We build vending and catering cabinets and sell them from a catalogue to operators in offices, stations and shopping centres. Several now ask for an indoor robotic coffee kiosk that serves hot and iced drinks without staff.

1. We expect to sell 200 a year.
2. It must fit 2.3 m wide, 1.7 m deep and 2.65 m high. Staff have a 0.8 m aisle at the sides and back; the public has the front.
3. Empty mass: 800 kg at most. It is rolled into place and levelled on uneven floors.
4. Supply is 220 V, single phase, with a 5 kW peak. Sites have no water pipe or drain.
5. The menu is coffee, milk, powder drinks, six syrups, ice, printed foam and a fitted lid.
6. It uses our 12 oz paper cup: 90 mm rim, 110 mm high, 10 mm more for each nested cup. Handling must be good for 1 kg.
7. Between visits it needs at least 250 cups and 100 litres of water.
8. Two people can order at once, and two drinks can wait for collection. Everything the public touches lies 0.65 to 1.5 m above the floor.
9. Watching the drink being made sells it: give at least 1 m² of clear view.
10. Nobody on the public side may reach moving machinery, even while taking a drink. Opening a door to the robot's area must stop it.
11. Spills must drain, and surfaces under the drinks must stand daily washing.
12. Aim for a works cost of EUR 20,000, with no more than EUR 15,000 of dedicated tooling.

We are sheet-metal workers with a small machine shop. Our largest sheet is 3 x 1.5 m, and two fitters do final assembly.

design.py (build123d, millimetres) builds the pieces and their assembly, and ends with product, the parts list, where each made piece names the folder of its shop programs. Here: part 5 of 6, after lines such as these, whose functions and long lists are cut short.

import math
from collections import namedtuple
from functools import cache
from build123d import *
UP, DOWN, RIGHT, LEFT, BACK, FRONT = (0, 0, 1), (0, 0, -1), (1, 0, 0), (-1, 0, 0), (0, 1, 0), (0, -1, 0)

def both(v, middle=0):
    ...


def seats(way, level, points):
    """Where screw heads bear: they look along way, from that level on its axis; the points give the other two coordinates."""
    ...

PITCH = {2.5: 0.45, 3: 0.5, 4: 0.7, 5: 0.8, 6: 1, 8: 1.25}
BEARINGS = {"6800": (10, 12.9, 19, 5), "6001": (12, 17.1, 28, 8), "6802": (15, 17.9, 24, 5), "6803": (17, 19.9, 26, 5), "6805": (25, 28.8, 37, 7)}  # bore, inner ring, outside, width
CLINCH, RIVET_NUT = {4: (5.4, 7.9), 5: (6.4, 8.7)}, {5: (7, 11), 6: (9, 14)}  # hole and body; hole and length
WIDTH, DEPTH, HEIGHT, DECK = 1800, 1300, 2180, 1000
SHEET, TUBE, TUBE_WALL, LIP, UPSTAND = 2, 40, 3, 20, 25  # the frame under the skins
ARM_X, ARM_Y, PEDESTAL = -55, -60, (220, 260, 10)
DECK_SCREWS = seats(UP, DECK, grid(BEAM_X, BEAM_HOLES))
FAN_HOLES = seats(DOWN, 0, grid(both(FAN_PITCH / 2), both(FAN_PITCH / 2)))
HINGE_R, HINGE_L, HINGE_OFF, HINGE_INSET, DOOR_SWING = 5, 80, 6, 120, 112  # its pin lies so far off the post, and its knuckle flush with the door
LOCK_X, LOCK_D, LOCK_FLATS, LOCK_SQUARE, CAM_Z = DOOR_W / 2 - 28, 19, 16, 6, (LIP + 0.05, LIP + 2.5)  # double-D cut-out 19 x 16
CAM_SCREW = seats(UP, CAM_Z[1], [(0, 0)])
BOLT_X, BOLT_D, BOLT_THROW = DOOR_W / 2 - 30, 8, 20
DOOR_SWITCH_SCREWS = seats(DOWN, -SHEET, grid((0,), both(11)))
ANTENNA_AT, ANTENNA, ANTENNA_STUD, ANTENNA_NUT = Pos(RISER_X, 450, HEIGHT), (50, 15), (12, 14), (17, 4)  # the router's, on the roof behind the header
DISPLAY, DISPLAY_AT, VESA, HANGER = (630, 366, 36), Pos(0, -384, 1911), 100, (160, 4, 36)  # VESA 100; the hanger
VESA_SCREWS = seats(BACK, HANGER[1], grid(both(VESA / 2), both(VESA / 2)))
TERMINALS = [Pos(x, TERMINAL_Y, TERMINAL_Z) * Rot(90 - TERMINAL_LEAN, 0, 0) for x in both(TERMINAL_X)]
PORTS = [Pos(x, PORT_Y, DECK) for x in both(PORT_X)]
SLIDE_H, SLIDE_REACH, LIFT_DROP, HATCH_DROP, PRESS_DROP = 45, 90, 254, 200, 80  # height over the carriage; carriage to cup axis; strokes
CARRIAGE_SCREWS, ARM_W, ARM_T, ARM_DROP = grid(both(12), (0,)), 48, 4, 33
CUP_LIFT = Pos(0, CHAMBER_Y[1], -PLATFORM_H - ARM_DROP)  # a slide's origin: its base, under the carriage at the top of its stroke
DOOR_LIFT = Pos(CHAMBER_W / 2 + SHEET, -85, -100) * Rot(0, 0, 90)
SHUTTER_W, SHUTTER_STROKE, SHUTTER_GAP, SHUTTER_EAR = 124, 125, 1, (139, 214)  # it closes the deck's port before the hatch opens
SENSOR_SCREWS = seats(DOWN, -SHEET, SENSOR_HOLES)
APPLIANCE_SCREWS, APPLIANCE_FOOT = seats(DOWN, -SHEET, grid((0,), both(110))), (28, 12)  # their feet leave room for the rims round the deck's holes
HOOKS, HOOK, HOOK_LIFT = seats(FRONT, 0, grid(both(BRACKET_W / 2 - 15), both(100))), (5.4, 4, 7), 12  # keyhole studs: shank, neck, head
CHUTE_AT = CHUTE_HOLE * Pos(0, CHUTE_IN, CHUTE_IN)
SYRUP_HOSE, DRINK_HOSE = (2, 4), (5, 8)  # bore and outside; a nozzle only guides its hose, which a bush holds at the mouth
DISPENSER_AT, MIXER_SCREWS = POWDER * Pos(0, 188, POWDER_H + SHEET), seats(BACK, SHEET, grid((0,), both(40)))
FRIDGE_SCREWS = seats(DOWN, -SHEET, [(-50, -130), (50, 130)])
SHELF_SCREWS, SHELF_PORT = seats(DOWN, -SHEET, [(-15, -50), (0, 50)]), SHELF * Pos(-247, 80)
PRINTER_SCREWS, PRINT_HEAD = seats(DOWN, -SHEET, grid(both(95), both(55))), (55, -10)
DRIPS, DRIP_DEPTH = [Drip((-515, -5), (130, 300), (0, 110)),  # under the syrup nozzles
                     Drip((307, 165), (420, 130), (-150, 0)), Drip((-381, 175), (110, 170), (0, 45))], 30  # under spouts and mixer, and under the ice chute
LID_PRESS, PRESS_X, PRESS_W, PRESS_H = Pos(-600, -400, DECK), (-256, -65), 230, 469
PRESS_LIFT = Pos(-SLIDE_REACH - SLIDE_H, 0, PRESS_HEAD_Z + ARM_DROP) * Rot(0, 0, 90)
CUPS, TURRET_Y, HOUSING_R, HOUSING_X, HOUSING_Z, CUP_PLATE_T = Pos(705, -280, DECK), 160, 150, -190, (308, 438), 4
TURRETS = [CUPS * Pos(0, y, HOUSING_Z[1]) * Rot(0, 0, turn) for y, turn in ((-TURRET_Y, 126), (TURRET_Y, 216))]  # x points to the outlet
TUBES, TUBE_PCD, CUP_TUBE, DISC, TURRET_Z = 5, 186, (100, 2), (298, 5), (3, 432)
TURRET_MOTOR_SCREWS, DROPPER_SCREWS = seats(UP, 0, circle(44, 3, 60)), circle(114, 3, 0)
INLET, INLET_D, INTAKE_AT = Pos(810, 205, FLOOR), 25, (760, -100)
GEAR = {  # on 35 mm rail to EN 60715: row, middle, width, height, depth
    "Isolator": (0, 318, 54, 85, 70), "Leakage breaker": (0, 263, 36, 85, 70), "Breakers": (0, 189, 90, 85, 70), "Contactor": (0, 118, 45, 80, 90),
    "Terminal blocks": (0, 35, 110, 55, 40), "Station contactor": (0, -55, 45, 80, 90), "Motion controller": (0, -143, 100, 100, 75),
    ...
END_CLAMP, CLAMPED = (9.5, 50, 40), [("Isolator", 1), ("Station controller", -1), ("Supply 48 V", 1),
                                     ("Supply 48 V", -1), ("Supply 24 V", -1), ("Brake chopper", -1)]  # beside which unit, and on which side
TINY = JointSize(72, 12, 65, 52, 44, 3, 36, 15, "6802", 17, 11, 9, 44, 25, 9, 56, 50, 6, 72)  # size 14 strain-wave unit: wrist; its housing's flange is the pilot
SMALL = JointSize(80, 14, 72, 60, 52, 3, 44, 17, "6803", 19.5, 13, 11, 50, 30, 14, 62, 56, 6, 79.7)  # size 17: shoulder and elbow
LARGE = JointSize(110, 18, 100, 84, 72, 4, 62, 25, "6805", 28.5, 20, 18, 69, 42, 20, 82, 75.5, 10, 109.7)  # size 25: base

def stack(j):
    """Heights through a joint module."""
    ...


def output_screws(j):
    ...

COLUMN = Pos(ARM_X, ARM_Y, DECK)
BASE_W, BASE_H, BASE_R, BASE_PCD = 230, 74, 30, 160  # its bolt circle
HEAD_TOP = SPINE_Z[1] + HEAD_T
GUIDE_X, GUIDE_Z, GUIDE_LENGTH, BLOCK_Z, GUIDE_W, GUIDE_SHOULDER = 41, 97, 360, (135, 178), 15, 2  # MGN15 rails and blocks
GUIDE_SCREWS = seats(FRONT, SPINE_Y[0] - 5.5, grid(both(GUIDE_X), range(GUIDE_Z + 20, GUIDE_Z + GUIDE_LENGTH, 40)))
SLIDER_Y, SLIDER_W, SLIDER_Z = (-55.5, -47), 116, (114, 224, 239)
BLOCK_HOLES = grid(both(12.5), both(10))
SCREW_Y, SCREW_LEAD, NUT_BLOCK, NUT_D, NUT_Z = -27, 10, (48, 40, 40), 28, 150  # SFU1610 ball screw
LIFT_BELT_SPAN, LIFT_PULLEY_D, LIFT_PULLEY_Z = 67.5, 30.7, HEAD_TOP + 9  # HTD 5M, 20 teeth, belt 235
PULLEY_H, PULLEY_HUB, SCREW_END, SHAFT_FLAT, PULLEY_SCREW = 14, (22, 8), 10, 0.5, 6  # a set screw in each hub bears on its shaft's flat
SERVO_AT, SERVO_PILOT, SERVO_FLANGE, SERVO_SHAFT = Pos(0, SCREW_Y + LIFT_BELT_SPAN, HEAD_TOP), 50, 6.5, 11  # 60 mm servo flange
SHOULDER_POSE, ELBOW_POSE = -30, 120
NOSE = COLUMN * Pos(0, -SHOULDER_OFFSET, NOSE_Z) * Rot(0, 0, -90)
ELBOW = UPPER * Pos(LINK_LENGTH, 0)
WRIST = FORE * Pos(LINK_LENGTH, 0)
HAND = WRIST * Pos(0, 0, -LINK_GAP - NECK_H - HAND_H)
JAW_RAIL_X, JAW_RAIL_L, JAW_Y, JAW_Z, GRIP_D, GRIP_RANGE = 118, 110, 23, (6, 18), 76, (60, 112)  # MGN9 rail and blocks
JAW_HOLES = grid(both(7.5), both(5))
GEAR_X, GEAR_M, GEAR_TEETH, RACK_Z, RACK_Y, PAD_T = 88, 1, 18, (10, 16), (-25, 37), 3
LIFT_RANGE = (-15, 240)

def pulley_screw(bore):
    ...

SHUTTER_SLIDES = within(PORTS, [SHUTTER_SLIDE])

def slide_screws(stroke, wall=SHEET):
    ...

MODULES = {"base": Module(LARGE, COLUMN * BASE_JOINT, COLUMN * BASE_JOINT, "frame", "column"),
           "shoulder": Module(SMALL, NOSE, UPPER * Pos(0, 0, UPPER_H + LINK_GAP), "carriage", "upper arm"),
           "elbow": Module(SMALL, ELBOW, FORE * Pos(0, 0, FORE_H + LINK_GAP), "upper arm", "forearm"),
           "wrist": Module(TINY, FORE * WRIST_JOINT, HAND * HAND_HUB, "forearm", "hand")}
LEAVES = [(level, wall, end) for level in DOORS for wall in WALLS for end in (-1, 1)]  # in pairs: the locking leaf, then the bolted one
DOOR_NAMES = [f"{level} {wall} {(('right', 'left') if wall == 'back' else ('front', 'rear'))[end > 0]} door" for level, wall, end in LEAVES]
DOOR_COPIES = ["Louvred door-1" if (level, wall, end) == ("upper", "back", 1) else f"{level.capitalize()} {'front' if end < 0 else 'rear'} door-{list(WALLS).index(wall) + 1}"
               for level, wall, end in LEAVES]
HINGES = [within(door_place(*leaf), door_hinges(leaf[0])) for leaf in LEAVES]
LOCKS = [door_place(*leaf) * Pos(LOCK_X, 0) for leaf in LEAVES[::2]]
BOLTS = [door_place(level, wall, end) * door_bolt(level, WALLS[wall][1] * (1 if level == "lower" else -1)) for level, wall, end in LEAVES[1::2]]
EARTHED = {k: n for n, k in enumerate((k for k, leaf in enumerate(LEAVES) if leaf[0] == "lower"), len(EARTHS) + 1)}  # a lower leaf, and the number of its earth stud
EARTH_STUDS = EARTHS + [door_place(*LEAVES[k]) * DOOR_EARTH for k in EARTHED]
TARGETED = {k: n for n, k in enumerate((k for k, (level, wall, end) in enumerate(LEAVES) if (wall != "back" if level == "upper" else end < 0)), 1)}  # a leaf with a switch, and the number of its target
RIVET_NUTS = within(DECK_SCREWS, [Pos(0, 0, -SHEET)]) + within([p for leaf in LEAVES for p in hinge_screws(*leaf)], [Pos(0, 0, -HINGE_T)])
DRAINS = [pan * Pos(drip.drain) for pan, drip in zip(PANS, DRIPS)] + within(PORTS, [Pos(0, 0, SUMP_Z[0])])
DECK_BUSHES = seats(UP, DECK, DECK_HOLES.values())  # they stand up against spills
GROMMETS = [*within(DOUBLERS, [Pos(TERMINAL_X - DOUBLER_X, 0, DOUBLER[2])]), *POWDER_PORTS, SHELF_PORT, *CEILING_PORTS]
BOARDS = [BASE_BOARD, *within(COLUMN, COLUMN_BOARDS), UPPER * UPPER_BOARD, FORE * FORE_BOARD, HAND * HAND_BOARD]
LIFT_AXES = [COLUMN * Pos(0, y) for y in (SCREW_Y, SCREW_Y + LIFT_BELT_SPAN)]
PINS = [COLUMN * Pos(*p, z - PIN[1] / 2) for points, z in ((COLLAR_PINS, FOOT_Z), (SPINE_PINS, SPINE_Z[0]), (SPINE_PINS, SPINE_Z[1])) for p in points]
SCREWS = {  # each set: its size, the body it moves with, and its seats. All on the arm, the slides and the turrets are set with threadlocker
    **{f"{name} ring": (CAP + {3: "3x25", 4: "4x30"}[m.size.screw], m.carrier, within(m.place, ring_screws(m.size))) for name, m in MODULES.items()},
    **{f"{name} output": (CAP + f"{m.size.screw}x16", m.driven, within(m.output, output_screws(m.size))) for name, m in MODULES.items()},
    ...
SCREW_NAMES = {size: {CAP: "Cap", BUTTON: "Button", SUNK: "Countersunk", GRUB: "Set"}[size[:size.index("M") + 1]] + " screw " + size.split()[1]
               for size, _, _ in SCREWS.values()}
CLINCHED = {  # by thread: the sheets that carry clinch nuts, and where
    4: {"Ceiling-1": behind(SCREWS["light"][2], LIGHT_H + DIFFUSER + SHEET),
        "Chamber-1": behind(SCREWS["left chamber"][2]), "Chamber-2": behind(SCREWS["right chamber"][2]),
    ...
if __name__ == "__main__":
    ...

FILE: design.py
    # ============================================================ the product
    def copies(piece, *numbers):
        """One copy, or those from the first number to the second."""
        return [f"{piece}-{k}" for k in range(numbers[0], numbers[-1] + 1)]

    def ones(*pieces):
        return [f"{piece}-1" for piece in pieces]

    def screws(name):
        size, before = SCREWS[name][0], list(SCREWS)[:list(SCREWS).index(name)]
        first = sum(len(SCREWS[other][2]) for other in before if SCREWS[other][0] == size) + 1
        return copies(SCREW_NAMES[size], first, first + len(SCREWS[name][2]) - 1)

    def clinch_nuts(sheet):
        """Their places, by name."""
        rows = {d: [(name, place) for name, places in sheets.items() for place in places] for d, sheets in CLINCHED.items()}
        return {f"Clinch nut M{d}-{k}": place for d, row in rows.items() for k, (name, place) in enumerate(row, 1) if name == sheet}

    def earth(k):
        return [f"Earth {piece}-{k}" for piece in ("stud", "lock washer", "lug", "nut")]

    def of(joint, *pieces):
        """Copies that belong to one joint module."""
        return [f"{joint.capitalize()} joint {piece}-1" if joint in ("base", "wrist") else f"Joint {piece}-{list(MODULES).index(joint)}" for piece in pieces]

    def bearing(size, k):
        return [f"Bearing {size} inner-{k}", f"Bearing {size} outer-{k}"]

    def bearings_of(joint):
        return [bearing(MODULES[joint].size.bearing, k + 2 * (joint == "elbow")) for k in (1, 2)]

    def electronics(k):
        """A drive board, its bridge and the bridge's heat sink."""
        return [f"Drive board-{k}", f"Bridge chip-{k}", f"Large heat sink-{k}" if k < 3 else f"Small heat sink-{k - 2}"]

    def at(place, x=0, y=0, z=0):
        return [round(v, 3) for v in (place * Pos(x, y, z)).position]

    def way(place, direction=UP):
        return [round(v, 5) + 0 for v in (place * Pos(*direction)).position - place.position]

    def made(material, finish, *names):
        return {name: {"folder": name.lower().replace(" ", "_"), "material": material, "finish": finish} for name in names}

    def bought(name, finish, grams, threads=(), **more):
        return {"bought": name, "finish": finish, "grams": grams, **({"threads": list(threads)} if threads else {}), **more}

    def tappings(places, d, start, end):
        return [{"male": False, "d": d, "pitch": PITCH[d], "from": at(p, z=-start), "to": at(p, z=-end)} for p in places]

    def pulley(bore, grams):
        return bought(f"timing pulley HTD 5M, 20 teeth, with hub, bore {bore}", "aluminium", grams, tappings(pulley_screw(bore), 4, 0, PULLEY_SCREW - SHAFT_FLAT))

    def thread(male, d, pitch, z0, z1, x=0, y=0):
        return [{"male": male, "d": d, "pitch": pitch, "from": [x, y, z0], "to": [x, y, z1]}]

    BLACK, MINT, WHITE, STEEL, DARK = "#262626 paint", "#b4d2cc paint", "#f0f0ee paint", "stainless steel", "#1e1e1e plastic"
    pieces = {
        **made("mild steel S235", BLACK, "Post", "Back post", "Long rail", "Side rail", "Door rail", "Doubler", "Long top rail", "Side top rail", "Deck beam",
               "Strut", "Pedestal", "Foot plate", "Switch target", "Terminal wedge", "Terminal back"),
        **made("aluminium 6063-T6", BLACK, "Long cornice", "Side cornice"),
        **made("steel DC01", BLACK, "Floor pan", "Skirt", "Window panel", "Hatch panel", "Hatch apron", "Lower panel", "Kick panel", "Rear panel",
               "Stiffener", "Side band", "Hatch door", "Powder stand", "Powder top"),
        **made("aluminium 5052-H32", BLACK, "Upper front door", "Upper rear door", "Louvred door", "Lower front door", "Lower rear door",
               "Side box", "Side box end", "Roof", "Header", "Header side"),
        **made("aluminium 5052-H32", "#c4c4c4 paint", "Ceiling"),
        **made("steel DC01", "#c4c4c4 paint", "Water rack", "Control panel", "Shroud bracket", "Deep shroud bracket"),
        **made("steel DC01", MINT, "Brew cabinet", "Brew top", "Hopper lid", "Syrup stand", "Syrup cabinet",
               "Syrup end", "Press body", "Press face", "Press block", "Press block top",
               "Cup stand", "Cup housing skirt", "Cup housing face"),
        **made("mild steel S235", MINT, "Cup plate", "Display hanger", "Press bulkhead"),
        **made("stainless steel 304", STEEL, "Lining", "Lining strip", "Deck", "Drip pan", "Brew pan", "Ice pan", "Drip grate", "Brew grate", "Ice grate", "Deck collar",
               "Port ring", "Drain tail", "Chamber", "Chamber floor", "Shutter", "Slide arm", "Ice chute", "Nozzle", "Syrup bar", "Spout bar", "Cup rest"),
        **made("ABS", "#b4d2cc plastic", "Shroud", "Wide shroud"), **made("ABS", DARK, "Hatch bezel", "Hatch lip"), **made("ABS", "#f0f0ee plastic", "Brow"),
        **made("acrylic", "#ffffff plastic", "Diffuser"), **made("copolyester", "#9dbdbd plastic", "Cup tube", "Lid tube"),
        **made("acetal (POM)", "#f4f4f0 plastic", "Cup platform", "Press head", "Rack"), **made("silicone", "#d8d8d8 rubber", "Finger pad"),
        **made("aluminium 6061-T6", BLACK, "Terminal case"), **made("aluminium 6061-T6", "black anodised aluminium", "Spine", "Slider", "Nut block"),
        **made("aluminium 6061-T6", WHITE, "Arm base", "Collar", "Column cap", "Carriage nose", "Upper arm", "Forearm", "Hand"),
        **made("aluminium 6063-T6", WHITE, "Column shell"),
        **made("aluminium 5052-H32", WHITE, "Nose cover", "Upper arm cover", "Elbow cover", "Forearm cover", "Wrist cover", "Hand cover"),
        **made("aluminium 5052-H32", MINT, "Turret disc", "Turret lid"),
        **made("aluminium 6061-T6", "aluminium", "Column foot", "Column head", "Servo plate", "Bearing retainer",
               "Left finger", "Right finger", "Turret post", "Base joint housing", "Base joint cap", "Joint housing", "Joint cap",
               "Wrist joint housing", "Wrist joint cap", "Base joint cable tube", "Joint cable tube", "Wrist joint cable tube"),
        **made("steel C45", "blackened steel", "Base joint shaft", "Joint shaft", "Wrist joint shaft"),
        **made("brass C360", "brass", "Pinion"), **made("FR4", "green", "Drive board"),
        **{name: {"bought": size, "material": "stainless steel 304", "finish": STEEL} for size, name in SCREW_NAMES.items()},  # A2-70, for steam, drink and washing down
        **{f"Bearing {size} {ring}": {"bought": f"BEARING {size}"} for size in BEARINGS for ring in ("inner", "outer")},
        "Dowel": {"bought": "ISO2338 3x10"}, "Column dowel": {"bought": "ISO2338 5x12"}, "Standoff": {"bought": "STANDOFF M3x8"},
        "Bearing nut": bought("self-locking bearing nut M12 x 1", "steel", 7, thread(False, 12, 1, 0, 6)),
        **{f"Clinch nut M{d}": {"bought": f"CLINCH M{d}"} for d in CLINCH},
        **{f"Rivet nut M{d}": bought(f"flush-head rivet nut M{d}, for a 3 mm wall", "zinc steel", d - 3, thread(False, d, PITCH[d], -TUBE_WALL, -length))
           for d, (_, length) in RIVET_NUT.items()},
        "Keyhole stud": bought("self-clinching keyhole stud, neck 4", STEEL, 1),  # the sheet flows into a groove under its serrated foot; drawn with a plain shank
        "Glide": bought("self-adhesive PTFE glide 10 x 2.5", "white plastic", 0.4),
        "Grommet": bought("rubber grommet for a 24 mm hole", "black rubber", 2, material="rubber EPDM"), "Deck bush": bought("silicone cable bush for a 60 mm hole", "grey rubber", 14, material="silicone"),
        "Earth stud": {"bought": "STUD M5x16"}, "Earth nut": {"bought": "ISO4032 M5"},
        "Earth lock washer": bought("toothed lock washer DIN 6798 M5", "zinc steel", 0.3), "Earth lug": bought("ring cable lug M5, 4 mm2", "copper", 1.2),
        "Lead bush": bought("rubber cable bush 6 x 8 x 6", "black rubber", 0.2, material="rubber"),
        "Buffer": bought("self-adhesive polyurethane buffer 15 x 10, 90 Shore A", "black rubber", 2.1, material="rubber"),
        "Board spacer": bought("nylon spacer 3.2 x 6 x 4", "white plastic", 0.1, material="PA6"),
        "Bridge chip": bought("three-phase bridge DRV8332, HSOP-36 with its slug on top", "black plastic", 2),
        "Large heat sink": bought("finned heat sink 33 x 22 x 25, 11 K/W, with thermal adhesive", "black anodised aluminium", 16, material="aluminium"),
        "Small heat sink": bought("finned heat sink 17 x 17 x 6, 28 K/W, with thermal adhesive", "black anodised aluminium", 2.5, material="aluminium"),
        **{f"{name} hose bush": bought(f"food-grade silicone bush {hose[1]} x 10 x 12", "#e8e8e0 rubber", 1, material="silicone") for name, hose in (("Syrup", SYRUP_HOSE), ("Drink", DRINK_HOSE))},
        "Dust cap": bought("push-in cap for a 100 x 2 tube", "#b4d2cc plastic", 25, material="LDPE"),
        "Index magnet": bought("neodymium magnet 6 x 5", "chrome", 1),
        "Base seal": bought("lip seal 84 x 110 x 3.5", "black rubber", 18, material="rubber NBR"),  # drawn as a plain ring with the bore of its lip
        **{f"{prefix} {piece}": part for prefix, j, reducer, motor, grams in (
            ("Base joint", LARGE, "flat hollow strain wave reducer size 25, 80:1, with crossed roller bearing",
             "48 V 200 W 0.7 Nm, 69 x 20", (480, 370, 90, 250, 60)),
            ("Joint", SMALL, "flat hollow strain wave reducer size 17, 50:1, with crossed roller bearing", "48 V 100 W 0.32 Nm, 50 x 14", (215, 140, 45, 85, 25)),
            ("Wrist joint", TINY, "flat hollow strain wave reducer size 14, 50:1, with crossed roller bearing", "48 V 40 W 0.08 Nm, 44 x 9", (150, 95, 30, 45, 10)))
           for piece, part in {
            "reducer ring": bought(reducer, "steel", grams[0]), "reducer output": bought(reducer, "steel", grams[1], tappings(output_screws(j), j.screw, 9, 18)),
            "wave generator": bought(reducer, "steel", grams[2]),
            "wave washer": bought(f"wave washer for a {BEARINGS[j.bearing][2]} mm bearing, 0.2 thick", "steel", 0.3, flexible=True, material="spring steel"),
            "stator": bought(f"frameless motor {motor}", "copper", grams[3]), "rotor": bought(f"frameless motor {motor}", "steel", grams[4]),
            "encoder ring": bought(f"magnetic encoder ring, bore {j.shaft_d}", "black plastic", 6),
            "encoder reader": bought(f"multi-turn absolute encoder read head 17 bit 5 V, for a {j.shaft_d} ring", "green plastic", 3)}.items()},
        "Guide rail": bought("linear guide MGN15, 360 long with two blocks", "steel", 380),
        "Guide block": bought("linear guide MGN15, 360 long with two blocks", "steel", 60, tappings(seats(FRONT, SLIDER_Y[1], BLOCK_HOLES), 3, 0, 4)),
        "Jaw rail": bought("linear guide MGN9, 110 long with two blocks", "steel", 42),
        "Jaw block": bought("linear guide MGN9, 110 long with two blocks", "steel", 16, tappings(seats(DOWN, JAW_Z[1], JAW_HOLES), 3, 0, 3)),
        "Ball screw": bought("ball screw SFU1610, 16 x 10, ends machined", "steel", 620, thread(True, 12, 1, HEAD_TOP - 1, LIFT_PULLEY_Z, y=SCREW_Y)),
        "Ball nut": bought("ball screw SFU1610, 16 x 10, ends machined", "steel", 220),
        "Lift servo": bought("servo motor 48 V 200 W 0.64 Nm, 60 flange, with spring brake and multi-turn absolute encoder", "black paint", 1370),
        "Lift servo shaft": bought("servo motor 48 V 200 W 0.64 Nm, 60 flange, with spring brake and multi-turn absolute encoder", "steel", 30),
        "Lift pulley": pulley(SCREW_END, 34), "Servo pulley": pulley(SERVO_SHAFT, 33),
        "Lift belt": bought("timing belt HTD 235-5M-10", "black rubber", 8, material="rubber CR"),
        "Limit switch": bought("inductive limit switch 12 V, NPN", "black plastic", 8),
        "Gripper motor": bought("worm gear motor 24 V 3 W 55 rpm 0.3 Nm with Hall encoder", "steel", 45),
        "Gripper motor shaft": bought("worm gear motor 24 V 3 W 55 rpm 0.3 Nm with Hall encoder", "steel", 1.5),
        **{f"{size} slide{part}": bought(f"enclosed lead screw linear actuator, stroke {stroke}, 24 V 1.5 A stepper, {force} N, with limit switches", finish, grams, threads)
           for size, stroke, force, mass in (("Long", LIFT_DROP, 60, 1150), ("Short", PRESS_DROP, 150, 760), ("Shutter", SHUTTER_STROKE, 60, 860))
           for part, finish, grams, threads in (("", "aluminium", mass, tappings(slide_screws(stroke), 5, SHEET, 12)),
                                                (" carriage", "black paint", 120, tappings(seats(FRONT, -SLIDE_H, CARRIAGE_SCREWS), 4, 0, 10)))},
        "Turret gearmotor": bought("planetary gear motor 24 V 10 W 5 rpm 5 Nm with encoder", "steel", 620, tappings(TURRET_MOTOR_SCREWS, 4, CUP_PLATE_T, 14)),
        "Turret gearmotor shaft": bought("planetary gear motor 24 V 10 W 5 rpm 5 Nm with encoder", "steel", 55),
        "Thumb screw": bought("flat knurled thumb screw M6 x 16", STEEL, 20, thread(True, 6, 1, 0, -16)),
        "Cup dropper": bought("cup dropper for 90 mm rims, 24 V 5 W", "white plastic", 320, tappings(seats(DOWN, 0, DROPPER_SCREWS), 4, 0, 12)),
        "Lid dropper": bought("lid dropper for 90 mm lids, 24 V 5 W", "white plastic", 320, tappings(seats(DOWN, 0, DROPPER_SCREWS), 4, 0, 12)),
        "Chamber sensor": bought("photoelectric sensor 24 V", "black plastic", 12, tappings(SENSOR_SCREWS, 3, SHEET, 9)),
        "Guard switch": bought("inductive safety sensor 24 V, two channels, range 5", "yellow plastic", 20, tappings(SENSOR_SCREWS, 3, SHEET, 9)),
        "Index switch": bought("Hall proximity switch 24 V", "black plastic", 12, tappings(SENSOR_SCREWS, 3, SHEET, 9)),
        "Safety edge": bought("pressure-sensitive safety edge 6 x 15, 24 V, with end resistor", "black rubber", 24, material="rubber EPDM"),
        "Door switch": bought("inductive safety sensor 24 V, two channels, range 15", "yellow plastic", 150, tappings(DOOR_SWITCH_SCREWS, 4, SHEET, 11)),
        "Coffee machine": bought("bean-to-cup coffee machine 220 V 2700 W with two hoppers, milk pump, grounds chute, thermostat and thermal fuse",
                                 DARK, 36000, tappings(APPLIANCE_SCREWS, 6, SHEET, 14)),
        "Ice maker": bought("ice maker and dispenser 220 V 300 W", STEEL, 30000, tappings(APPLIANCE_SCREWS, 6, SHEET, 14)),
        "Milk fridge": bought("milk refrigerator 220 V 70 W", "#3a3a3c paint", 15000, tappings(FRIDGE_SCREWS, 6, SHEET, 14)),
        "Powder dispenser": bought("powder dispenser, eight auger canisters, 24 V 30 W", "#9a9698 plastic", 8000, tappings(APPLIANCE_SCREWS, 6, SHEET, 14)),
        "Mixer": bought("whipper mixer with bowl, 24 V 25 W", DARK, 450, tappings(MIXER_SCREWS, 4, SHEET, 12)),
        "Foam printer": bought("coffee foam printer 24 V 40 W", "white plastic", 4500, tappings(PRINTER_SCREWS, 4, SHEET, 12)),
        "Syrup pumps": bought("peristaltic pump bank, six channels, 24 V 30 W", "grey plastic", 2400, tappings(SHELF_SCREWS, 4, SHEET, 12)),
        "Syrup bottle": bought("syrup bottle 1 l, empty", "clear", 70, material="PET"),
        "Water container": bought("water container 19 l, empty", "#8fb8e0 plastic", 750, material="PET"),
        "Waste bucket": bought("waste water bucket 28 l with a float switch 24 V", "white plastic", 1100, material="HDPE"),
        "Grounds bin": bought("bin 18 l", "grey plastic", 600, material="HDPE"),
        "Transfer tank": bought("water tank 5 l with float switches 24 V", "white plastic", 380, material="HDPE"),
        "Valve bank": bought("manifold of six solenoid valves for drinking water, 24 V 5 W each", "white plastic", 1100),
        "Filter and heater": bought("water filter and heater module 220 V 1500 W with thermostat, thermal fuse, relief valve and a 24 V outlet valve", STEEL, 7500),
        "Water pump": bought("self-priming diaphragm water pump 24 V 40 W with pressure switch", "black paint", 1700),
        "Window glass": bought("laminated glass 1690 x 951 x 6.8, two 3 mm panes on a 0.76 mm film", "clear", 25400, material="glass"),
        "Light strip": bought("violet LED bar 12 V 8 W", "#c583d8 plastic", 260),
        "Ceiling light": bought("LED light frame 12 V 48 W", "white plastic", 2600),
        "Menu display": bought("27 inch display 12 V 30 W, VESA 100", "#30363c plastic", 3800, tappings(VESA_SCREWS, 4, HANGER[1], 14)),
        "Touch screen": bought("12 inch touch panel computer 12 V 15 W", "#dfe8e8 plastic", 750),
        "Code reader": bought("code and contactless card reader 12 V 2 W", "#55505a plastic", 45),
        "Loudspeaker": bought("loudspeaker 12 V 5 W with amplifier", "black plastic", 90),
        "Fan": bought("filtered fan 120 x 25, 24 V 3 W", "black plastic", 140, tappings(FAN_HOLES, 4, 0, 12)),
        "Castor": bought("levelling castor, wheel 75, holes 70 x 70, 750 kg", DARK, 1700),
        **{name: bought(what, BLACK, grams, material=material)
           for what, parts in (("aluminium flush hinge 10 x 80 with a stainless pin, one leaf to screw and one to weld",
                                (("Hinge post leaf", 35, "aluminium"), ("Hinge door leaf", 14, "aluminium"))),
                               ("weld-on barrel bolt 8 x 90 with an aluminium guide and a ball detent",
                                (("Bolt guide", 44, "aluminium"), ("Door bolt", 37, "mild steel")))) for name, grams, material in parts},
        "Lock body": bought("quarter-turn cam lock 19 mm", "chrome", 35, thread(True, LOCK_D, 1, SHEET, LIP)),
        "Lock barrel": bought("quarter-turn cam lock 19 mm", "chrome", 20, tappings(CAM_SCREW, 4, 0.3, 12)),
        "Lock cam": bought("flat cam for a quarter-turn lock, square 6", "zinc steel", 10), "Lock ring": bought("ring nut M19 x 1", "chrome", 8, thread(False, LOCK_D, 1, SHEET, SHEET + 4)),
        "Antenna": bought("screw-mount 4G and Wi-Fi antenna 50 x 15, M12 stud, with 3 m coaxial leads", "black plastic", 60, thread(True, ANTENNA_STUD[0], 1, 0, -ANTENNA_STUD[1])),
        "Antenna nut": bought("lock nut M12 x 1", "chrome", 4, thread(False, ANTENNA_STUD[0], 1, 0, ANTENNA_NUT[1])),
        "Mains gland": bought("cable gland M25", "black plastic", 22, thread(True, INLET_D, 1.5, 0, 11)),
        "Gland nut": bought("lock nut M25 x 1.5", "black plastic", 4, thread(False, INLET_D, 1.5, 0, 6)),
        "Stop button": bought("emergency stop button 22 mm, two channels, 24 V", "#c0281e plastic", 60, thread(True, 22, 1, 0, -45)),
        "Stop button nut": bought("lock nut M22 x 1", "black plastic", 3, thread(False, 22, 1, 0, 5)),
        "Top-hat rail": bought("top-hat rail EN 60715 35 x 7.5", "zinc steel", 245), "End clamp": bought("screw end clamp for 35 mm rail", "grey plastic", 15),
        **{name: bought(what + ", clips on 35 mm rail", "light grey plastic", grams) for name, what, grams in (
            ("Isolator", "lockable mains isolator 220 V 40 A", 220), ("Leakage breaker", "earth leakage breaker 220 V 32 A 30 mA", 210),
            ("Breakers", "four circuit breakers 220 V, 16, 10, 6 and 10 A, and a priority relay that opens the heater's circuit while the coffee machine draws over 5 A", 530),
            ("Contactor", "safety contactor 25 A, coil 24 V", 380), ("Station contactor", "safety contactor 25 A, coil 24 V", 380),
            ("Safety relay", "programmable safety relay 24 V, 14 two-channel inputs, 4 outputs of 2 A", 350),
            ("Terminal blocks", "terminal blocks 4 mm2 with earth clamps", 260),
            ("Motion controller", "CANopen motion controller 24 V 5 W", 300),
            ("Station controller", "stepper and DC motor controller with inputs, 32 channels, 24 V 10 A, separate supplies for its logic and for each cup lift, RS-485", 380),
            ("Fuses", "ten fuse terminals for the 48, 24 and 12 V rails, 2 to 10 A", 150), ("Brake chopper", "shunt regulator 48 V 50 W", 300),
            ("Supply 48 V", "power supply 220 V to 48 V 10 A 480 W, 720 W for 3 s", 1600), ("Supply 24 V", "power supply 220 V to 24 V 10 A 240 W", 1000), ("Supply 12 V", "power supply 220 V to 12 V 16 A 190 W", 700),
            ("Computer", "fanless industrial computer 12 V 25 W", 1100), ("Router", "4G and Wi-Fi router 12 V 5 W", 280))}}

    SIDES, ENDS = ((1, "left"), (2, "right")), ((1, "front"), (2, "rear"))
    bodies = {
        "frame": ones("Post"),
        "column": ones("Collar", "Column foot", "Spine", "Column head", "Servo plate", "Bearing retainer", "Column shell", "Column cap", "Brow",
                       "Lift servo", "Lift belt", "Bearing 6800 outer") + copies("Bearing 6001 outer", 1, 2) + copies("Guide rail", 1, 2)
        + copies("Buffer", 1, 2) + copies("Limit switch", 1, 2) + electronics(2) + electronics(3) + copies("Board spacer", 1, 8) + copies("Column dowel", 1, len(PINS)),
        "lift screw": ones("Ball screw", "Bearing nut", "Lift pulley", "Bearing 6800 inner") + copies("Bearing 6001 inner", 1, 2),
        "lift rotor": ones("Lift servo shaft", "Servo pulley"),
        "carriage": ones("Slider", "Nut block", "Ball nut", "Carriage nose", "Nose cover") + copies("Guide block", 1, 4),
        "upper arm": ones("Upper arm", "Upper arm cover", "Elbow cover") + electronics(4) + copies("Standoff", 5, 8),
        "forearm": ones("Forearm", "Forearm cover", "Wrist cover") + electronics(5) + copies("Standoff", 9, 12),
        "hand": ones("Hand", "Hand cover", "Jaw rail", "Gripper motor") + electronics(6) + copies("Standoff", 13, 16),
        "pinion": ones("Gripper motor shaft", "Pinion"),
        **{f"{name} finger": [f"{name.capitalize()} finger-1", f"Jaw block-{k}", f"Rack-{k}", f"Finger pad-{k}"] for k, name in SIDES},
        **{f"{name} cup lift": [f"Long slide carriage-{2 * k - 1}", f"Slide arm-{k}", f"Cup platform-{k}"] for k, name in SIDES},
        **{f"{name} hatch": [f"Long slide carriage-{2 * k}", f"Hatch door-{k}", f"Safety edge-{k}"] for k, name in SIDES},
        **{f"{name} shutter": [f"Shutter slide carriage-{k}", f"Shutter-{k}"] for k, name in SIDES},
        "press head": ["Short slide carriage-1", "Slide arm-3", "Press head-1"],
        **{f"{name} turret": [f"{piece}-{k}" for piece in ("Turret gearmotor shaft", "Turret post", "Turret lid", "Thumb screw", "Index magnet")]
           + copies("Turret disc", 2 * k - 1, 2 * k) + copies("Cup tube", TUBES * (k - 1) + 1, TUBES * k) for k, name in ENDS},
        **{name: [door] + copies("Hinge door leaf", 2 * k + 1, 2 * k + 2) + (earth(EARTHED[k]) if k in EARTHED else [])
           + ([f"Switch target-{TARGETED[k]}"] if k in TARGETED else [])
           for k, (name, door) in enumerate(zip(DOOR_NAMES, DOOR_COPIES))},
        **{f"{name} lock": [f"Lock barrel-{k}", f"Lock cam-{k}"] for k, name in enumerate(DOOR_NAMES[::2], 1)},
        **{f"{name} bolt": [f"Door bolt-{k}"] for k, name in enumerate(DOOR_NAMES[1::2], 1)}}
    for k, name in enumerate(DOOR_NAMES[::2], 1):
        bodies[DOOR_NAMES[2 * k - 1]] += [f"Bolt guide-{k}"]
        bodies[name] += [f"Lock body-{k}", f"Lock ring-{k}"]
    for k, name in SIDES:
        bodies[f"lower {name} front door"] += [f"Side box-{k}", *copies("Side box end", 2 * k - 1, 2 * k)]
    for k, (name, m) in enumerate(MODULES.items(), 1):
        inner, outer = zip(*bearings_of(name))
        bodies[m.carrier] += of(name, "housing", "cap", "stator", "encoder reader", "reducer ring", "wave washer") + [*outer, f"Lead bush-{k}"]
        bodies[m.driven] += of(name, "reducer output", "cable tube") + [f"Dowel-{k}"]
        bodies[f"{name} rotor"] = of(name, "shaft", "rotor", "encoder ring", "wave generator") + list(inner)
    for name, (_, body, _) in SCREWS.items():
        bodies[body] += screws(name)

    def join(how, firsts, seconds):
        return [[a, b, how] for a in firsts for b in seconds]

    def pairs(how, firsts, seconds):
        return [[a, b, how] for a, b in zip(firsts, seconds, strict=True)]

    POSTS = {"front": ["Post-1", "Post-3"], "rear": ["Post-2", "Post-4"], "left": ["Post-1", "Post-2"], "right": ["Post-3", "Post-4"], "back": copies("Back post", 1, 2)}
    HUBS = {"base": "Collar-1", "shoulder": "Upper arm-1", "elbow": "Forearm-1", "wrist": "Hand-1"}
    DRIP_PANS, DRIP_GRATES = ones("Drip pan", "Brew pan", "Ice pan"), ones("Drip grate", "Brew grate", "Ice grate")
    HOSE_BUSHES = copies("Syrup hose bush", 1, 6) + copies("Drink hose bush", 1, 2)
    joins = [  # welds: MIG on the frame, TIG on sheet and stainless steel
        *join("weld", ones("Long rail", "Long top rail", "Window panel", "Hatch panel", "Lower panel"), POSTS["front"]),
        *join("weld", ["Long rail-2", "Long top rail-2"], POSTS["rear"] + POSTS["back"]), *join("weld", ["Door rail-3"], POSTS["back"]),
        *pairs("weld", copies("Rear panel", 1, 2) * 2, POSTS["rear"] + POSTS["back"][::-1]), *join("weld", ["Door rail-3"], ["Long rail-4"]),
        *join("weld", copies("Stiffener", 1, 4), ones("Lower panel", "Hatch panel", "Long rail") + ["Long rail-3"]),
        *join("weld", ["Side rail-1", "Door rail-1", "Side top rail-1"], POSTS["left"]),
        *join("weld", ["Side rail-6", "Door rail-2", "Side top rail-2"], POSTS["right"]),
        *pairs("weld", copies("Side band", 1, 6), POSTS["left"] + POSTS["right"] + POSTS["back"]),
        *pairs("weld", copies("Side band", 1, 6), ["Side top rail-1"] * 2 + ["Side top rail-2"] * 2 + ["Long top rail-2"] * 2),
        *join("weld", ones("Hatch panel"), copies("Hatch apron", 1, 2)), *join("glue", ones("Lining"), ones("Lining strip")),
        *join("weld", copies("Side rail", 2, 5), copies("Long rail", 1, 2)),
        *join("weld", copies("Door rail", 1, 2) + copies("Deck beam", 1, 4), copies("Long rail", 3, 4)),
        *join("weld", ones("Floor pan"), copies("Side rail", 1, 6) + copies("Strut", 1, 2)), *pairs("weld", copies("Strut", 1, 2), copies("Deck beam", 2, 3)),
        *join("weld", ones("Pedestal"), copies("Deck beam", 2, 3)),
        *join("weld", copies("Foot plate", 1, 2), copies("Side rail", 1, 2)), *join("weld", copies("Foot plate", 3, 4), copies("Side rail", 5, 6)),
        *pairs("weld", copies("Skirt", 1, 2), copies("Long rail", 1, 2)),
        *join("weld", ones("Kick panel"), ones("Lower panel")), *join("weld", ones("Window panel"), copies("Terminal wedge", 1, 2) + copies("Doubler", 1, 2)),
        *pairs("weld", copies("Terminal wedge", 1, 2), copies("Terminal back", 1, 2)),
        *join("weld", ones("Roof"), copies("Header", 1, 2) + copies("Header side", 1, 2) + copies("Long cornice", 1, 4) + copies("Side cornice", 1, 2)),
        *join("weld", copies("Header", 1, 2), copies("Header side", 1, 2)),
        *[j for k in (1, 2) for j in join("weld", [f"Side box-{k}"], [f"Lower front door-{k}", *copies("Side box end", 2 * k - 1, 2 * k)])],
        *[j for k, door in enumerate(DOOR_COPIES) for j in join("weld", [door], copies("Hinge door leaf", 2 * k + 1, 2 * k + 2) + [f"Bolt guide-{k // 2 + 1}"] * (k % 2))],
        *pairs("weld", DRIP_PANS + copies("Chamber floor", 1, 2), copies("Drain tail", 1, len(DRAINS))),
        *join("weld", ones("Deck"), DRIP_PANS + copies("Port ring", 1, 2) + copies("Deck collar", 1, 2)), *pairs("weld", copies("Chamber", 1, 2), copies("Chamber floor", 1, 2)),
        *join("weld", ones("Brew cabinet"), ones("Brew top", "Ice chute")), *join("weld", ones("Powder stand"), ones("Powder top")),
        *join("weld", ones("Syrup cabinet"), ones("Syrup stand") + copies("Syrup end", 1, 2)),
        *join("weld", ones("Syrup bar"), copies("Nozzle", 1, 6)), *join("weld", ones("Spout bar"), copies("Nozzle", 7, 8)),
        *join("weld", ones("Press body"), ones("Press face", "Press bulkhead")), *join("weld", ones("Press face"), copies("Press block", 1, 2)),
        *pairs("weld", copies("Press block", 1, 2), copies("Press block top", 1, 2)),
        *join("weld", ones("Cup plate"), ones("Cup stand", "Cup housing skirt", "Cup housing face")),
        *join("weld", ones("Cup housing skirt"), ones("Cup housing face")),
        *join("glue", ones("Window glass"), ones("Window panel") + copies("Light strip", 1, 2)), *join("glue", ones("Lining"), POSTS["rear"] + POSTS["back"]),
        *join("glue", ones("Hatch panel"), copies("Loudspeaker", 1, 2)),
        *pairs("glue", [DOOR_COPIES[k] for k in TARGETED], copies("Switch target", 1, len(TARGETED))),
        *pairs("glue", copies("Terminal case", 1, 2) * 2, copies("Touch screen", 1, 2) + copies("Code reader", 1, 2)),
        *pairs("glue", copies("Hatch bezel", 1, 2), copies("Hatch lip", 1, 2)),
        *pairs("glue", ["Shroud-1", "Shroud-2", "Wide shroud-1"], ["Deep shroud bracket-1", "Shroud bracket-1", "Shroud bracket-2"]),
        *join("glue", ones("Cup plate"), copies("Glide", 1, 6)),
        *pairs("glue", ["Turret disc-1", "Turret disc-3", *copies("Hatch door", 1, 2)], copies("Index magnet", 1, 2) + copies("Safety edge", 1, 2)),
        *[j for board, chip, sink in map(electronics, range(1, len(BOARDS) + 1)) for j in ([board, chip, "solder"], [chip, sink, "glue"])],
        *pairs("press", copies("Nozzle", 1, 8), HOSE_BUSHES),
        *join("press", ones("Column foot"), copies("Column dowel", 1, 4)), *join("press", ones("Column head"), copies("Column dowel", 5, 6)),
        *[j for k, bracket in enumerate(("Deep shroud bracket-1", "Shroud bracket-1", "Shroud bracket-2"))
          for j in join("rests", [bracket], copies("Keyhole stud", 4 * k + 1, 4 * k + 4))],
        *[j for k in (1, 2) for j in join("glue", copies("Turret disc", 2 * k - 1, 2 * k), copies("Cup tube", TUBES * (k - 1) + 1, TUBES * k))],
        *join("rests", copies("Water container", 1, 6) + ones("Waste bucket", "Grounds bin", "Transfer tank"), ones("Floor pan")),
        *join("rests", copies("Syrup bottle", 1, 6), ones("Syrup cabinet")),
        *pairs("rests", ones("Hopper lid", "Lid tube", "Dust cap"), ones("Brew top", "Lid dropper", "Lid tube")), *join("rests", DRIP_GRATES, ones("Deck")),
        *[[f"{name}-1", f"Top-hat rail-{row + 1}", "snap"] for name, (row, *_) in GEAR.items()],
        *[[f"End clamp-{k}", f"Top-hat rail-{GEAR[name][0] + 1}", "clamp"] for k, (name, _) in enumerate(CLAMPED, 1)],  # by a screw of their own
        *[j for k, name in enumerate(MODULES, 1) for j in (
            *pairs("glue", of(name, "stator", "rotor", "encoder ring", "wave generator"), of(name, "housing", "shaft", "shaft", "shaft")),
            *join("glue", [bearings_of(name)[0][1]], of(name, "housing")),  # with retaining compound; the other outer ring slides in the cap
            *join("press", of(name, "shaft"), [inner for inner, _ in bearings_of(name)]), *join("glue", [HUBS[name]], of(name, "cable tube")),
            *pairs("press", [HUBS[name], *of(name, "cap")], [f"Dowel-{k}", f"Lead bush-{k}"]))],
        *pairs("press", ones("Base seal", "Bearing 6800 outer"), ones("Arm base", "Column foot")), *join("glue", ones("Pinion"), ones("Gripper motor shaft")),
        *[j for sheet in {**CLINCHED[4], **CLINCHED[5]} for j in join("press", [sheet], clinch_nuts(sheet))],
        *pairs("press", ones("Control panel", "Floor pan", "Deck") + [DOOR_COPIES[k] for k in EARTHED], copies("Earth stud", 1, len(EARTH_STUDS))),
        *join("press", ones("Brew cabinet"), copies("Keyhole stud", 1, 8)), *join("press", ones("Powder stand"), copies("Keyhole stud", 9, 12)),
        *join("press", ones("Deck"), copies("Deck bush", 1, 7)),
        *pairs("press", copies("Doubler", 1, 2) + ones("Powder stand", "Powder top", "Syrup cabinet", "Ceiling", "Ceiling"), copies("Grommet", 1, 7)),
        *pairs("crimp", sorted(copies("Deck beam", 1, 4) * 2) + [POSTS[wall][end > 0] for _, wall, end in LEAVES for _ in range(4)], copies("Rivet nut M5", 1, len(RIVET_NUTS))),
        *pairs("crimp", copies("Long top rail", 1, 2) * 2 + sorted(copies("Side top rail", 1, 2) * 2), copies("Rivet nut M6", 1, 8)),
        *join("press", ones("Column head"), copies("Bearing 6001 outer", 1, 2)),
        *join("press", ones("Ball screw"), ones("Bearing 6800 inner") + copies("Bearing 6001 inner", 1, 2)),
        *[j for k, plate in enumerate(ones("Control panel", "Upper arm cover", "Forearm cover", "Hand cover"))
          for j in join("press", [plate], copies("Standoff", 4 * k + 1, 4 * k + 4))],
        *pairs("glue", ones("Brow", "Left finger", "Right finger", "Column foot", "Column head"),
               ones("Column shell") + copies("Finger pad", 1, 2) + copies("Buffer", 1, 2))]

    def joint(name, kind, on, moves, place, span=None, axis=UP, **more):
        return {"name": name, "type": kind, "on": on, "moves": moves, "at": at(place), "axis": way(place, axis), **({"range": list(span)} if span else {}), **more}

    MM_PER_DEGREE = math.pi * GEAR_M * GEAR_TEETH / 360

    joints = [  # the arm reaches further than the walls and stations stand; zones in the motion controller keep it off them
        joint("base", "hinge", "frame", "column", COLUMN * Pos(0, 0, BASE_H), both(170)), joint("lift", "slide", "column", "carriage", NOSE, LIFT_RANGE),
        joint("shoulder", "hinge", "carriage", "upper arm", NOSE, both(85, -SHOULDER_POSE)),
        joint("elbow", "hinge", "upper arm", "forearm", ELBOW, both(145, -ELBOW_POSE)),
        joint("wrist", "hinge", "forearm", "hand", WRIST, both(180)),
        joint("gripper", "hinge", "hand", "pinion", HAND * Pos(GEAR_X, 0, RACK_Z[1]), [round((d - GRIP_D) / 2 / MM_PER_DEGREE, 1) for d in GRIP_RANGE]),
        *[joint(f"{name} finger", "slide", "hand", f"{name} finger", HAND * Pos(JAW_RAIL_X, 0, JAW_Z[1]), [(d - GRIP_D) / 2 for d in GRIP_RANGE], axis)
          for name, axis in (("left", BACK), ("right", FRONT))],
        *[joint(f"{name} rotor", "hinge", m.carrier, f"{name} rotor", m.place * Pos(0, 0, stack(m.size).floor), axis=DOWN if name == "base" else UP)
          for name, m in MODULES.items()],
        joint("lift screw", "hinge", "column", "lift screw", LIFT_AXES[0] * Pos(0, 0, HEAD_TOP)),
        joint("lift rotor", "hinge", "column", "lift rotor", COLUMN * SERVO_AT),
        *[joint(f"{name} turret", "hinge", "frame", f"{name} turret", TURRETS[k - 1]) for k, name in ENDS],
        joint("lid press", "slide", "frame", "press head", LID_PRESS * PRESS_LIFT, (-PRESS_DROP, 0)),
        *[row for k, name in SIDES for row in (  # the cup goes down, the shutter closes over it, and only then the hatch opens
            joint(f"{name} cup lift", "slide", "frame", f"{name} cup lift", PORTS[k - 1] * CUP_LIFT, (-LIFT_DROP, 0)),
            joint(f"{name} shutter", "slide", "frame", f"{name} shutter", SHUTTER_SLIDES[k - 1], (0, SHUTTER_STROKE), after={f"{name} cup lift": -LIFT_DROP}),
            joint(f"{name} hatch", "slide", "frame", f"{name} hatch", PORTS[k - 1] * DOOR_LIFT, (-HATCH_DROP, 0),
                  after={f"{name} cup lift": -LIFT_DROP, f"{name} shutter": SHUTTER_STROKE}))],
        *[joint(name, "hinge", "frame", name, HINGES[k][0], (0, DOOR_SWING), BACK,
                after={f"{DOOR_NAMES[k - k % 2]} lock": 90, **({DOOR_NAMES[k - 1]: 90} if k % 2 else {})}) for k, name in enumerate(DOOR_NAMES)],
        *[joint(f"{name} lock", "hinge", name, f"{name} lock", LOCKS[k - 1], (0, 90), holds_by=[f"Lock body-{k}", f"Lock barrel-{k}"])
          for k, name in enumerate(DOOR_NAMES[::2], 1)],
        *[joint(f"{name} bolt", "slide", name, f"{name} bolt", BOLTS[k - 1], (0, BOLT_THROW), holds_by=[f"Bolt guide-{k}", f"Door bolt-{k}"])
          for k, name in enumerate(DOOR_NAMES[1::2], 1)]]
    couples = [
        *[{"follows": f"{name} rotor", "drive": name, "ratio": -80 if name == "base" else -50, "between": of(name, "wave generator", "reducer output"), "unit": True}
          for name in MODULES],
        {"follows": "lift screw", "drive": "lift", "ratio": -360 / SCREW_LEAD, "between": ones("Ball screw", "Ball nut"), "unit": True},
        {"follows": "lift rotor", "drive": "lift screw", "between": ones("Servo pulley", "Lift pulley"), "belt": "Lift belt-1"},
        *[{"follows": f"{name} finger", "drive": "gripper", "ratio": MM_PER_DEGREE, "between": [f"Rack-{k}", "Pinion-1"]} for k, name in SIDES]]

    def drive(name, by, rated, peak, speed, **more):
        return {"joint": name, "by": by, "rated": rated, "peak": peak, "speed": speed, **more}

    drives = [
        drive("base", of("base", "stator", "rotor"), 36, 75, 120), drive("lift", ones("Lift servo", "Lift servo shaft"), 350, 700, 300, brake=True),
        *[drive(name, of(name, "stator", "rotor"), 11, 23, 150) for name in ("shoulder", "elbow")],
        drive("wrist", of("wrist", "stator", "rotor"), 2.8, 6, 180), drive("gripper", ones("Gripper motor", "Gripper motor shaft"), 0.3, 0.6, 320),
        *[drive(f"{name} turret", [f"Turret gearmotor-{k}", f"Turret gearmotor shaft-{k}"], 5, 8, 30) for k, name in ENDS],
        drive("lid press", ones("Short slide", "Short slide carriage"), 120, 150, 40),
        *[drive(f"{name} shutter", [f"Shutter slide-{k}", f"Shutter slide carriage-{k}"], 30, 60, 150) for k, name in SIDES],
        *[drive(f"{name} {what}", [f"Long slide-{2 * k - n}", f"Long slide carriage-{2 * k - n}"], force, 60, speed)
          for k, name in SIDES for what, n, force, speed in (("cup lift", 1, 50, 100), ("hatch", 0, 30, 80))]]

    def put(names, direction=UP, travel=100, **more):
        return [{"put": [names] if isinstance(names, str) else list(names), "from": list(direction), "travel": travel, **more}]

    def each(names, direction=UP, travel=100):
        return [step for name in names for step in put(name, direction, travel)]

    def carry(names, *moves):
        return [{"put": [names] if isinstance(names, str) else list(names), "path": [list(move) for move in moves]}]

    def tighten(*sets, clear=2):
        steps = {}
        for name in sets:
            for copy, place in zip(screws(name), SCREWS[name][2]):
                steps.setdefault((tuple(way(place)), float(SCREWS[name][0].split("x")[1]) + clear), []).append(copy)
        return [step for (direction, travel), names in steps.items() for step in put(names, direction, travel)]

    def from_side(name, rise, middle=0):
        """Screws that are brought in from the nearer side, and then along their axes."""
        sides = {side: [copy for copy, place in zip(screws(name), SCREWS[name][2]) if side * (place.position.X - middle) > 0] for side in (-1, 1)}
        return [step for side, names in sides.items() for step in carry(names, (0, 0, rise), (side * WIDTH / 2, 0, 0))]

    def group(name, *parts):
        return [{"group": name, "steps": sum(parts, [])}]

    def with_nuts(sheet, direction=UP, travel=100):
        """A sheet goes in with its clinch nuts pressed in."""
        sides = {}
        for nut, place in clinch_nuts(sheet).items():
            sides.setdefault(tuple(way(place)), []).append(nut)
        return group(f"{sheet} with nuts", put(sheet), *[put(nuts, side, 5) for side, nuts in sides.items()]) + put(f"@{sheet} with nuts", direction, travel)

    def module(name):
        inward, outward = way(MODULES[name].place), way(MODULES[name].place, DOWN)
        return group(f"{name} module", put(of(name, "housing")), put(of(name, "stator"), inward, 30),
                     group(f"{name} shaft", put(of(name, "shaft")), put(of(name, "rotor"), inward, 40),
                           put(bearings_of(name)[0], outward, 30), put(bearings_of(name)[1], inward, 20)), put(f"@{name} shaft", inward, 60),
                     group(f"{name} cap", put(of(name, "cap")), put(of(name, "wave washer"), outward, 20),
                           put(f"Lead bush-{list(MODULES).index(name) + 1}", inward, 10)), put(f"@{name} cap", inward, 25), tighten(f"{name} cap"),
                     put(of(name, "encoder ring"), inward, 15), put(of(name, "encoder reader"), inward, 15), tighten(f"{name} reader"),
                     put(of(name, "reducer ring", "reducer output", "wave generator"), outward, 30)) + put(f"@{name} module", outward, 80) + tighten(f"{name} ring")

    def hub(name):
        inward = way(MODULES[name].place)
        return put(HUBS[name]) + put(of(name, "cable tube"), inward, 30) + put(f"Dowel-{list(MODULES).index(name) + 1}", inward, 15)

    def fitted_board(k):
        board, chip, sink = electronics(k)
        return group(f"drive {k}", put(board), each([chip, sink], way(BOARDS[k - 1]), 10))

    def board(body, k, plate, cover=""):
        """A drive board on the standoffs of its plate."""
        place, first = BOARDS[k - 1], 4 * max(k - 3, 0) + 1
        steps = ((with_nuts if clinch_nuts(plate) else put)(plate) + put(copies("Standoff", first, first + 3), way(place, DOWN), 12)
                 + fitted_board(k) + put(f"@drive {k}", way(place), 20) + tighten(f"{body} board"))
        return group(cover, steps) + put(f"@{cover}", DOWN, 30) + tighten(cover) if cover else steps

    def finger(k, name):
        return (group(f"{name} finger", put(f"{name.capitalize()} finger-1"), put(f"Rack-{k}", UP, 20), tighten(f"{name} rack"), put(f"Finger pad-{k}", UP, 20))
                + put(f"@{name} finger", DOWN, 30) + tighten(f"{name} finger"))

    def pickup(k, name):
        aside = (800 * (2 * k - 3), 0, 0)
        return (group(f"{name} pickup", with_nuts(f"Chamber-{k}"), put(f"Chamber floor-{k}", FRONT, 250), put(f"Drain tail-{k + len(DRIPS)}", DOWN, 100),
                      put([f"Long slide-{2 * k - 1}", f"Long slide carriage-{2 * k - 1}"], UP, 420),
                      put([f"Long slide-{2 * k}", f"Long slide carriage-{2 * k}"], RIGHT, 60), tighten(f"{name} slides"),
                      put(copies("Chamber sensor", 2 * k - 1, 2 * k) + [f"Guard switch-{2 * k - 1}"], LEFT, 40), put(f"Guard switch-{2 * k}", BACK, 40), tighten(f"{name} sensors"),
                      group(f"{name} platform", put(f"Slide arm-{k}"), put(f"Cup platform-{k}", UP, 20), tighten(f"{name} platform")),
                      put(f"@{name} platform", UP, 80), tighten(f"{name} lift arm"),
                      put(f"Hatch door-{k}", FRONT, 90), tighten(f"{name} hatch door"), put(f"Safety edge-{k}", FRONT, 20))
                + carry(f"@{name} pickup", (0, 0, -90), (0, 120, 0), aside) + tighten(f"{name} chamber")
                + group(f"{name} shutter", put([f"Shutter slide-{k}", f"Shutter slide carriage-{k}"]), put(f"Shutter-{k}", DOWN, 60), tighten(f"{name} shutter"))
                + carry(f"@{name} shutter", (0, 90, 0), (0, 0, -90), aside) + tighten(f"{name} shutter slide"))

    def turret(k, name):
        return (group(f"{name} turret", put(f"Turret post-{k}"), put(f"Turret disc-{2 * k - 1}", DOWN, 20), put(f"Index magnet-{k}", DOWN, 20),
                      put(f"Turret disc-{2 * k}", UP, 20), tighten(f"{name} discs"),
                      put(copies("Cup tube", TUBES * (k - 1) + 1, TUBES * k), UP, 440), put(f"Turret lid-{k}", UP, 20), put(f"Thumb screw-{k}", UP, 20))
                + put(f"@{name} turret", UP, 440) + tighten(f"{name} post", clear=140))

    def fit(piece, places, *numbers, travel=20):
        """Those copies of a fitting, each along its own axis."""
        return [step for k in numbers for step in put(f"{piece}-{k}", way(places[k - 1]), travel)]

    def earthing(k):
        return put(earth(k)[0], way(EARTH_STUDS[k - 1], DOWN), 20) + each(earth(k)[1:], way(EARTH_STUDS[k - 1]), 20)

    def hinge_steps(k, out):
        """A leaf's screws are driven through the doorway, with the leaf held open."""
        name = DOOR_NAMES[k]
        leaf = [copy for body in (name, f"{name} lock", f"{name} bolt") for copy in bodies.get(body, [])]
        step, = carry(screws(f"{name} hinges"), [70 * v for v in way(SCREWS[f"{name} hinges"][2][0])], [150 * v for v in out])
        return [{**step, "aside": {copy: [600 * v for v in out] for copy in leaf}}]

    def doors(n):
        """A pair of leaves, locked together, set into their opening and screwed to its posts."""
        k = 2 * n - 2
        level, wall, _ = LEAVES[k]
        out, inward, boxed = way(LOCKS[n - 1], DOWN), way(LOCKS[n - 1]), {"left": 1, "right": 2}.get(wall) if level == "lower" else None
        box = put(f"Side box-{boxed}", out, 30) + put(copies("Side box end", 2 * boxed - 1, 2 * boxed), out, 130) if boxed else []
        studs = earthing(EARTHED[k]) + earthing(EARTHED[k + 1]) if k in EARTHED else []
        targets = each([f"Switch target-{TARGETED[leaf]}" for leaf in (k, k + 1) if leaf in TARGETED], inward, 15)
        lock = put([f"Lock body-{n}", f"Lock barrel-{n}"], out, 40) + put(f"Lock ring-{n}", inward, 30)
        cam = put(f"Lock cam-{n}", inward, 15) + tighten(f"{DOOR_NAMES[k]} cam")
        bolt = carry([f"Bolt guide-{n}", f"Door bolt-{n}"], [-10 * v for v in way(BOLTS[n - 1])], [50 * v for v in inward])
        hinges = [step for h in range(4 * n - 3, 4 * n + 1) for step in put([f"Hinge post leaf-{h}", f"Hinge door leaf-{h}"], inward, 40)]
        return (group(f"doors {n}", put(DOOR_COPIES[k]), lock, put(DOOR_COPIES[k + 1], inward, 40), cam, box, studs, targets, bolt, hinges) + put(f"@doors {n}", out, 60)
                + hinge_steps(k, out) + hinge_steps(k + 1, out))

    def in_place(name):
        return [{"put": [name], "in_place": "wound"}]  # an endless belt is slipped over its slack pulleys

    def under_blocks(name, direction, *covered):
        """A rail's screws. covered: the numbers of those that lie under its blocks, and how the blocks are slid aside for them."""
        hidden = [([screws(name)[k] for k in numbers], shifts) for numbers, shifts in covered]
        free = [copy for copy in screws(name) if not any(copy in names for names, _ in hidden)]
        return put(free, direction, 30) + [step for names, shifts in hidden for step in put(names, direction, 30, aside=shifts)]

    def hang(k, shroud, bracket):
        return group(f"shroud {k}", put(shroud), put(bracket, BACK, 150)) + carry(f"@shroud {k}", (0, 0, HOOK_LIFT), (0, -160, 0))

    jaw_shifts = [([k], {block: [shift * v for v in way(HAND, BACK)] for block, shift in zip(copies("Jaw block", 1, 2), shifts)}) for k, shifts in ((1, (4, 21)), (3, (-21, -4)))]
    hand = (group("hand", hub("wrist")) + put("@hand", DOWN, 60) + tighten("wrist output")
            + put(ones("Jaw rail") + copies("Jaw block", 1, 2), DOWN, 40) + under_blocks("jaw rail", DOWN, *jaw_shifts)
            + group("gripper drive", put(ones("Gripper motor", "Gripper motor shaft")), put("Pinion-1", DOWN, 15)) + put("@gripper drive", DOWN, 40) + tighten("grip motor")
            + finger(1, "left") + finger(2, "right") + board("hand", 6, "Hand cover-1", "hand cover"))
    outer_arm = group("outer arm", put("Carriage nose-1"), module("shoulder"), put("Nose cover-1", DOWN, 20), tighten("nose cover"),
                      group("upper arm", hub("shoulder"), module("elbow"), put("Elbow cover-1", DOWN, 20), tighten("elbow cover")),
                      put("@upper arm", DOWN, 60), tighten("shoulder output"),
                      board("upper arm", 4, "Upper arm cover-1", "upper cover"),
                      group("forearm", hub("elbow"), module("wrist"), put("Wrist cover-1", DOWN, 20), tighten("wrist cover")),
                      put("@forearm", DOWN, 60), tighten("elbow output"), board("forearm", 5, "Forearm cover-1", "fore cover"), hand)
    column = group("column", put("Column foot-1"), put(bearing("6800", 1), UP, 20), put("Buffer-1", UP, 10), put(copies("Column dowel", 1, 4), UP, 20),
                   put("Spine-1", UP, 20), tighten("spine foot"),
                   *[put([f"Guide rail-{k}", *copies("Guide block", 2 * k - 1, 2 * k)], FRONT, 70) for k in (1, 2)],
                   under_blocks("guides", FRONT, ([k for k, p in enumerate(GUIDE_SCREWS) if p.position.Z < BLOCK_Z[1] + 25],
                                                  {block: [0, 0, 120] for block in copies("Guide block", 1, 4)})),
                   group("screw and nut", put(ones("Ball screw", "Ball nut")), put("Nut block-1", UP, 400), tighten("ball nut")),
                   put("@screw and nut", UP, 420), put("Slider-1", FRONT, 60), tighten("blocks", "nut block"),
                   group("column head", put("Column head-1"), put(bearing("6001", 1), UP, 30), put(bearing("6001", 2), UP, 30),
                         put("Bearing retainer-1", UP, 10), tighten("retainer"), put("Buffer-2", DOWN, 10), put(copies("Column dowel", 5, 6), DOWN, 20)),
                   put("@column head", UP, 160), tighten("spine head"), put("Bearing nut-1", UP, 30),
                   put("Lift pulley-1", UP, 25), tighten("lift screw pulley", clear=10),
                   group("servo", put("Servo plate-1"), put(ones("Lift servo", "Lift servo shaft"), DOWN, 50), tighten("servo"),
                         put("Servo pulley-1", UP, 25), tighten("lift rotor pulley", clear=10)),
                   put("@servo", UP, 160), in_place("Lift belt-1"), tighten("servo plate"), put(copies("Limit switch", 1, 2), RIGHT, 30), tighten("limits"),
                   put(copies("Board spacer", 1, 8), BACK, 20), fitted_board(2), fitted_board(3), each(["@drive 2", "@drive 3"], BACK, 80), tighten("column boards"))
    arm = group("arm", put("Arm base-1"), module("base"), put("Base seal-1", UP, 15), group("collar", hub("base")), put("@collar", UP, 80),
                tighten("base output"), column, put("@column", UP, 60), from_side("column foot", 60, ARM_X),
                put("Column shell-1", UP, 480), put("Column cap-1", UP, 30), tighten("shell"), put("Brow-1", FRONT, 20),
                outer_arm, put("@outer arm", FRONT, 150), from_side("tongues", -46, ARM_X))
    shell = (put("Side rail-1") + each(["Post-1", "Post-2"]) + put(copies("Long rail", 1, 2), DOWN)
             + put(copies("Side rail", 2, 5), DOWN) + put(POSTS["right"], RIGHT) + put("Side rail-6", DOWN)
             + put(copies("Foot plate", 1, 4), DOWN) + put(copies("Skirt", 1, 2), DOWN) + with_nuts("Floor pan-1", UP, 2100)
             + put(copies("Door rail", 1, 2), UP, 1300) + put(copies("Long rail", 3, 4), UP, 1300)
             + put(POSTS["back"] + copies("Stiffener", 1, 4), UP, 2000) + put("Door rail-3", BACK) + put(copies("Strut", 1, 2), UP, 900) + put(copies("Deck beam", 1, 4), UP) + put("Pedestal-1", UP)
             + put(copies("Long top rail", 1, 2)) + put(copies("Side top rail", 1, 2))
             + group("window panel", put("Window panel-1"), put(copies("Doubler", 1, 2), BACK, 30))
             + each(["Lower panel-1", "Hatch panel-1", "@window panel", "Kick panel-1"], FRONT)
             + each(copies("Rear panel", 1, 2), BACK) + put(copies("Side band", 1, 2), LEFT) + put(copies("Side band", 3, 4), RIGHT) + put(copies("Side band", 5, 6), BACK)
             + put(copies("Terminal wedge", 1, 2) + copies("Hatch apron", 1, 2), FRONT) + put(copies("Terminal back", 1, 2), FRONT))
    fittings = (put(copies("Castor", 1, 4), DOWN, 30) + tighten("castors") + put(copies("Rivet nut M5", 1, 8) + copies("Rivet nut M6", 1, 8), UP, 20)
                + fit("Rivet nut M5", RIVET_NUTS, *range(len(DECK_SCREWS) + 1, len(RIVET_NUTS) + 1))
                + put(copies("Stop button", 2, 3), BACK, 60) + put(copies("Stop button nut", 2, 3), FRONT, 60)
                + fit("Grommet", GROMMETS, 1, 2) + earthing(2) + put(copies("Fan", 1, 4), FRONT) + tighten("fans")
                + put("Mains gland-1", DOWN, 50) + put("Gland nut-1", UP, 30)
                + carry("Door switch-5", (0, 0, 30), (-300, 0, 0)) + carry("Door switch-6", (0, 0, 30), (300, 0, 0))
                + carry("Door switch-7", (0, 0, 30), (0, 300, 0)) + tighten("lower switches")
                + [step for k in (1, 2) for step in group(f"terminal {k}", put(f"Terminal case-{k}"),
                    put([f"Touch screen-{k}", f"Code reader-{k}"], way(TERMINALS[0], DOWN), 30)) + put(f"@terminal {k}", way(TERMINALS[0]), 40)
                   + group(f"bezel {k}", put(f"Hatch bezel-{k}"), put(f"Hatch lip-{k}", FRONT, 20)) + put(f"@bezel {k}", FRONT, 40)]
                + tighten("terminals", "bezels") + put(copies("Loudspeaker", 1, 2), BACK, 40) + carry("Window glass-1", (0, 80, 0), (0, 0, 1200))
                + put(copies("Light strip", 1, 2), BACK, 60) + put("Lining-1", RIGHT, 1800) + put("Lining strip-1", FRONT, 20))
    deck = (group("deck", put("Deck-1"), put(DRIP_PANS, DOWN, 30), put(copies("Drain tail", 1, len(DRIPS)), DOWN, 30),
                  put(copies("Port ring", 1, 2) + copies("Deck collar", 1, 2), UP, 60), earthing(3), fit("Deck bush", DECK_BUSHES, *range(1, 8)),
                  put(copies("Door switch", 1, 4), UP, 30), tighten("door switches")) + carry("@deck", (0, 0, 70), (1900, 0, 0))
            + tighten("deck") + put(DRIP_GRATES) + pickup(1, "left") + pickup(2, "right"))
    brew = group("brew", with_nuts("Brew cabinet-1"), put("Brew top-1"), put("Ice chute-1", way(CHUTE_AT * Rot(135, 0, 0))),
                 group("spouts", put("Spout bar-1"), put(copies("Nozzle", 7, 8), FRONT, 40), put(HOSE_BUSHES[6:], DOWN, 20)),
                 put("@spouts", FRONT, 40), tighten("spout bar"),
                 put(copies("Keyhole stud", 1, 8), FRONT, 10), hang(1, "Shroud-1", "Deep shroud bracket-1"),
                 hang(2, "Shroud-2", "Shroud bracket-1"), put("Hopper lid-1"))
    powder = group("powder", with_nuts("Powder stand-1"), put("Powder top-1"), fit("Grommet", GROMMETS, 3, 4),
                   put("Powder dispenser-1"), put("Mixer-1", FRONT), tighten("dispenser", "mixer"),
                   put(copies("Keyhole stud", 9, 12), FRONT, 10), hang(3, "Wide shroud-1", "Shroud bracket-2"))
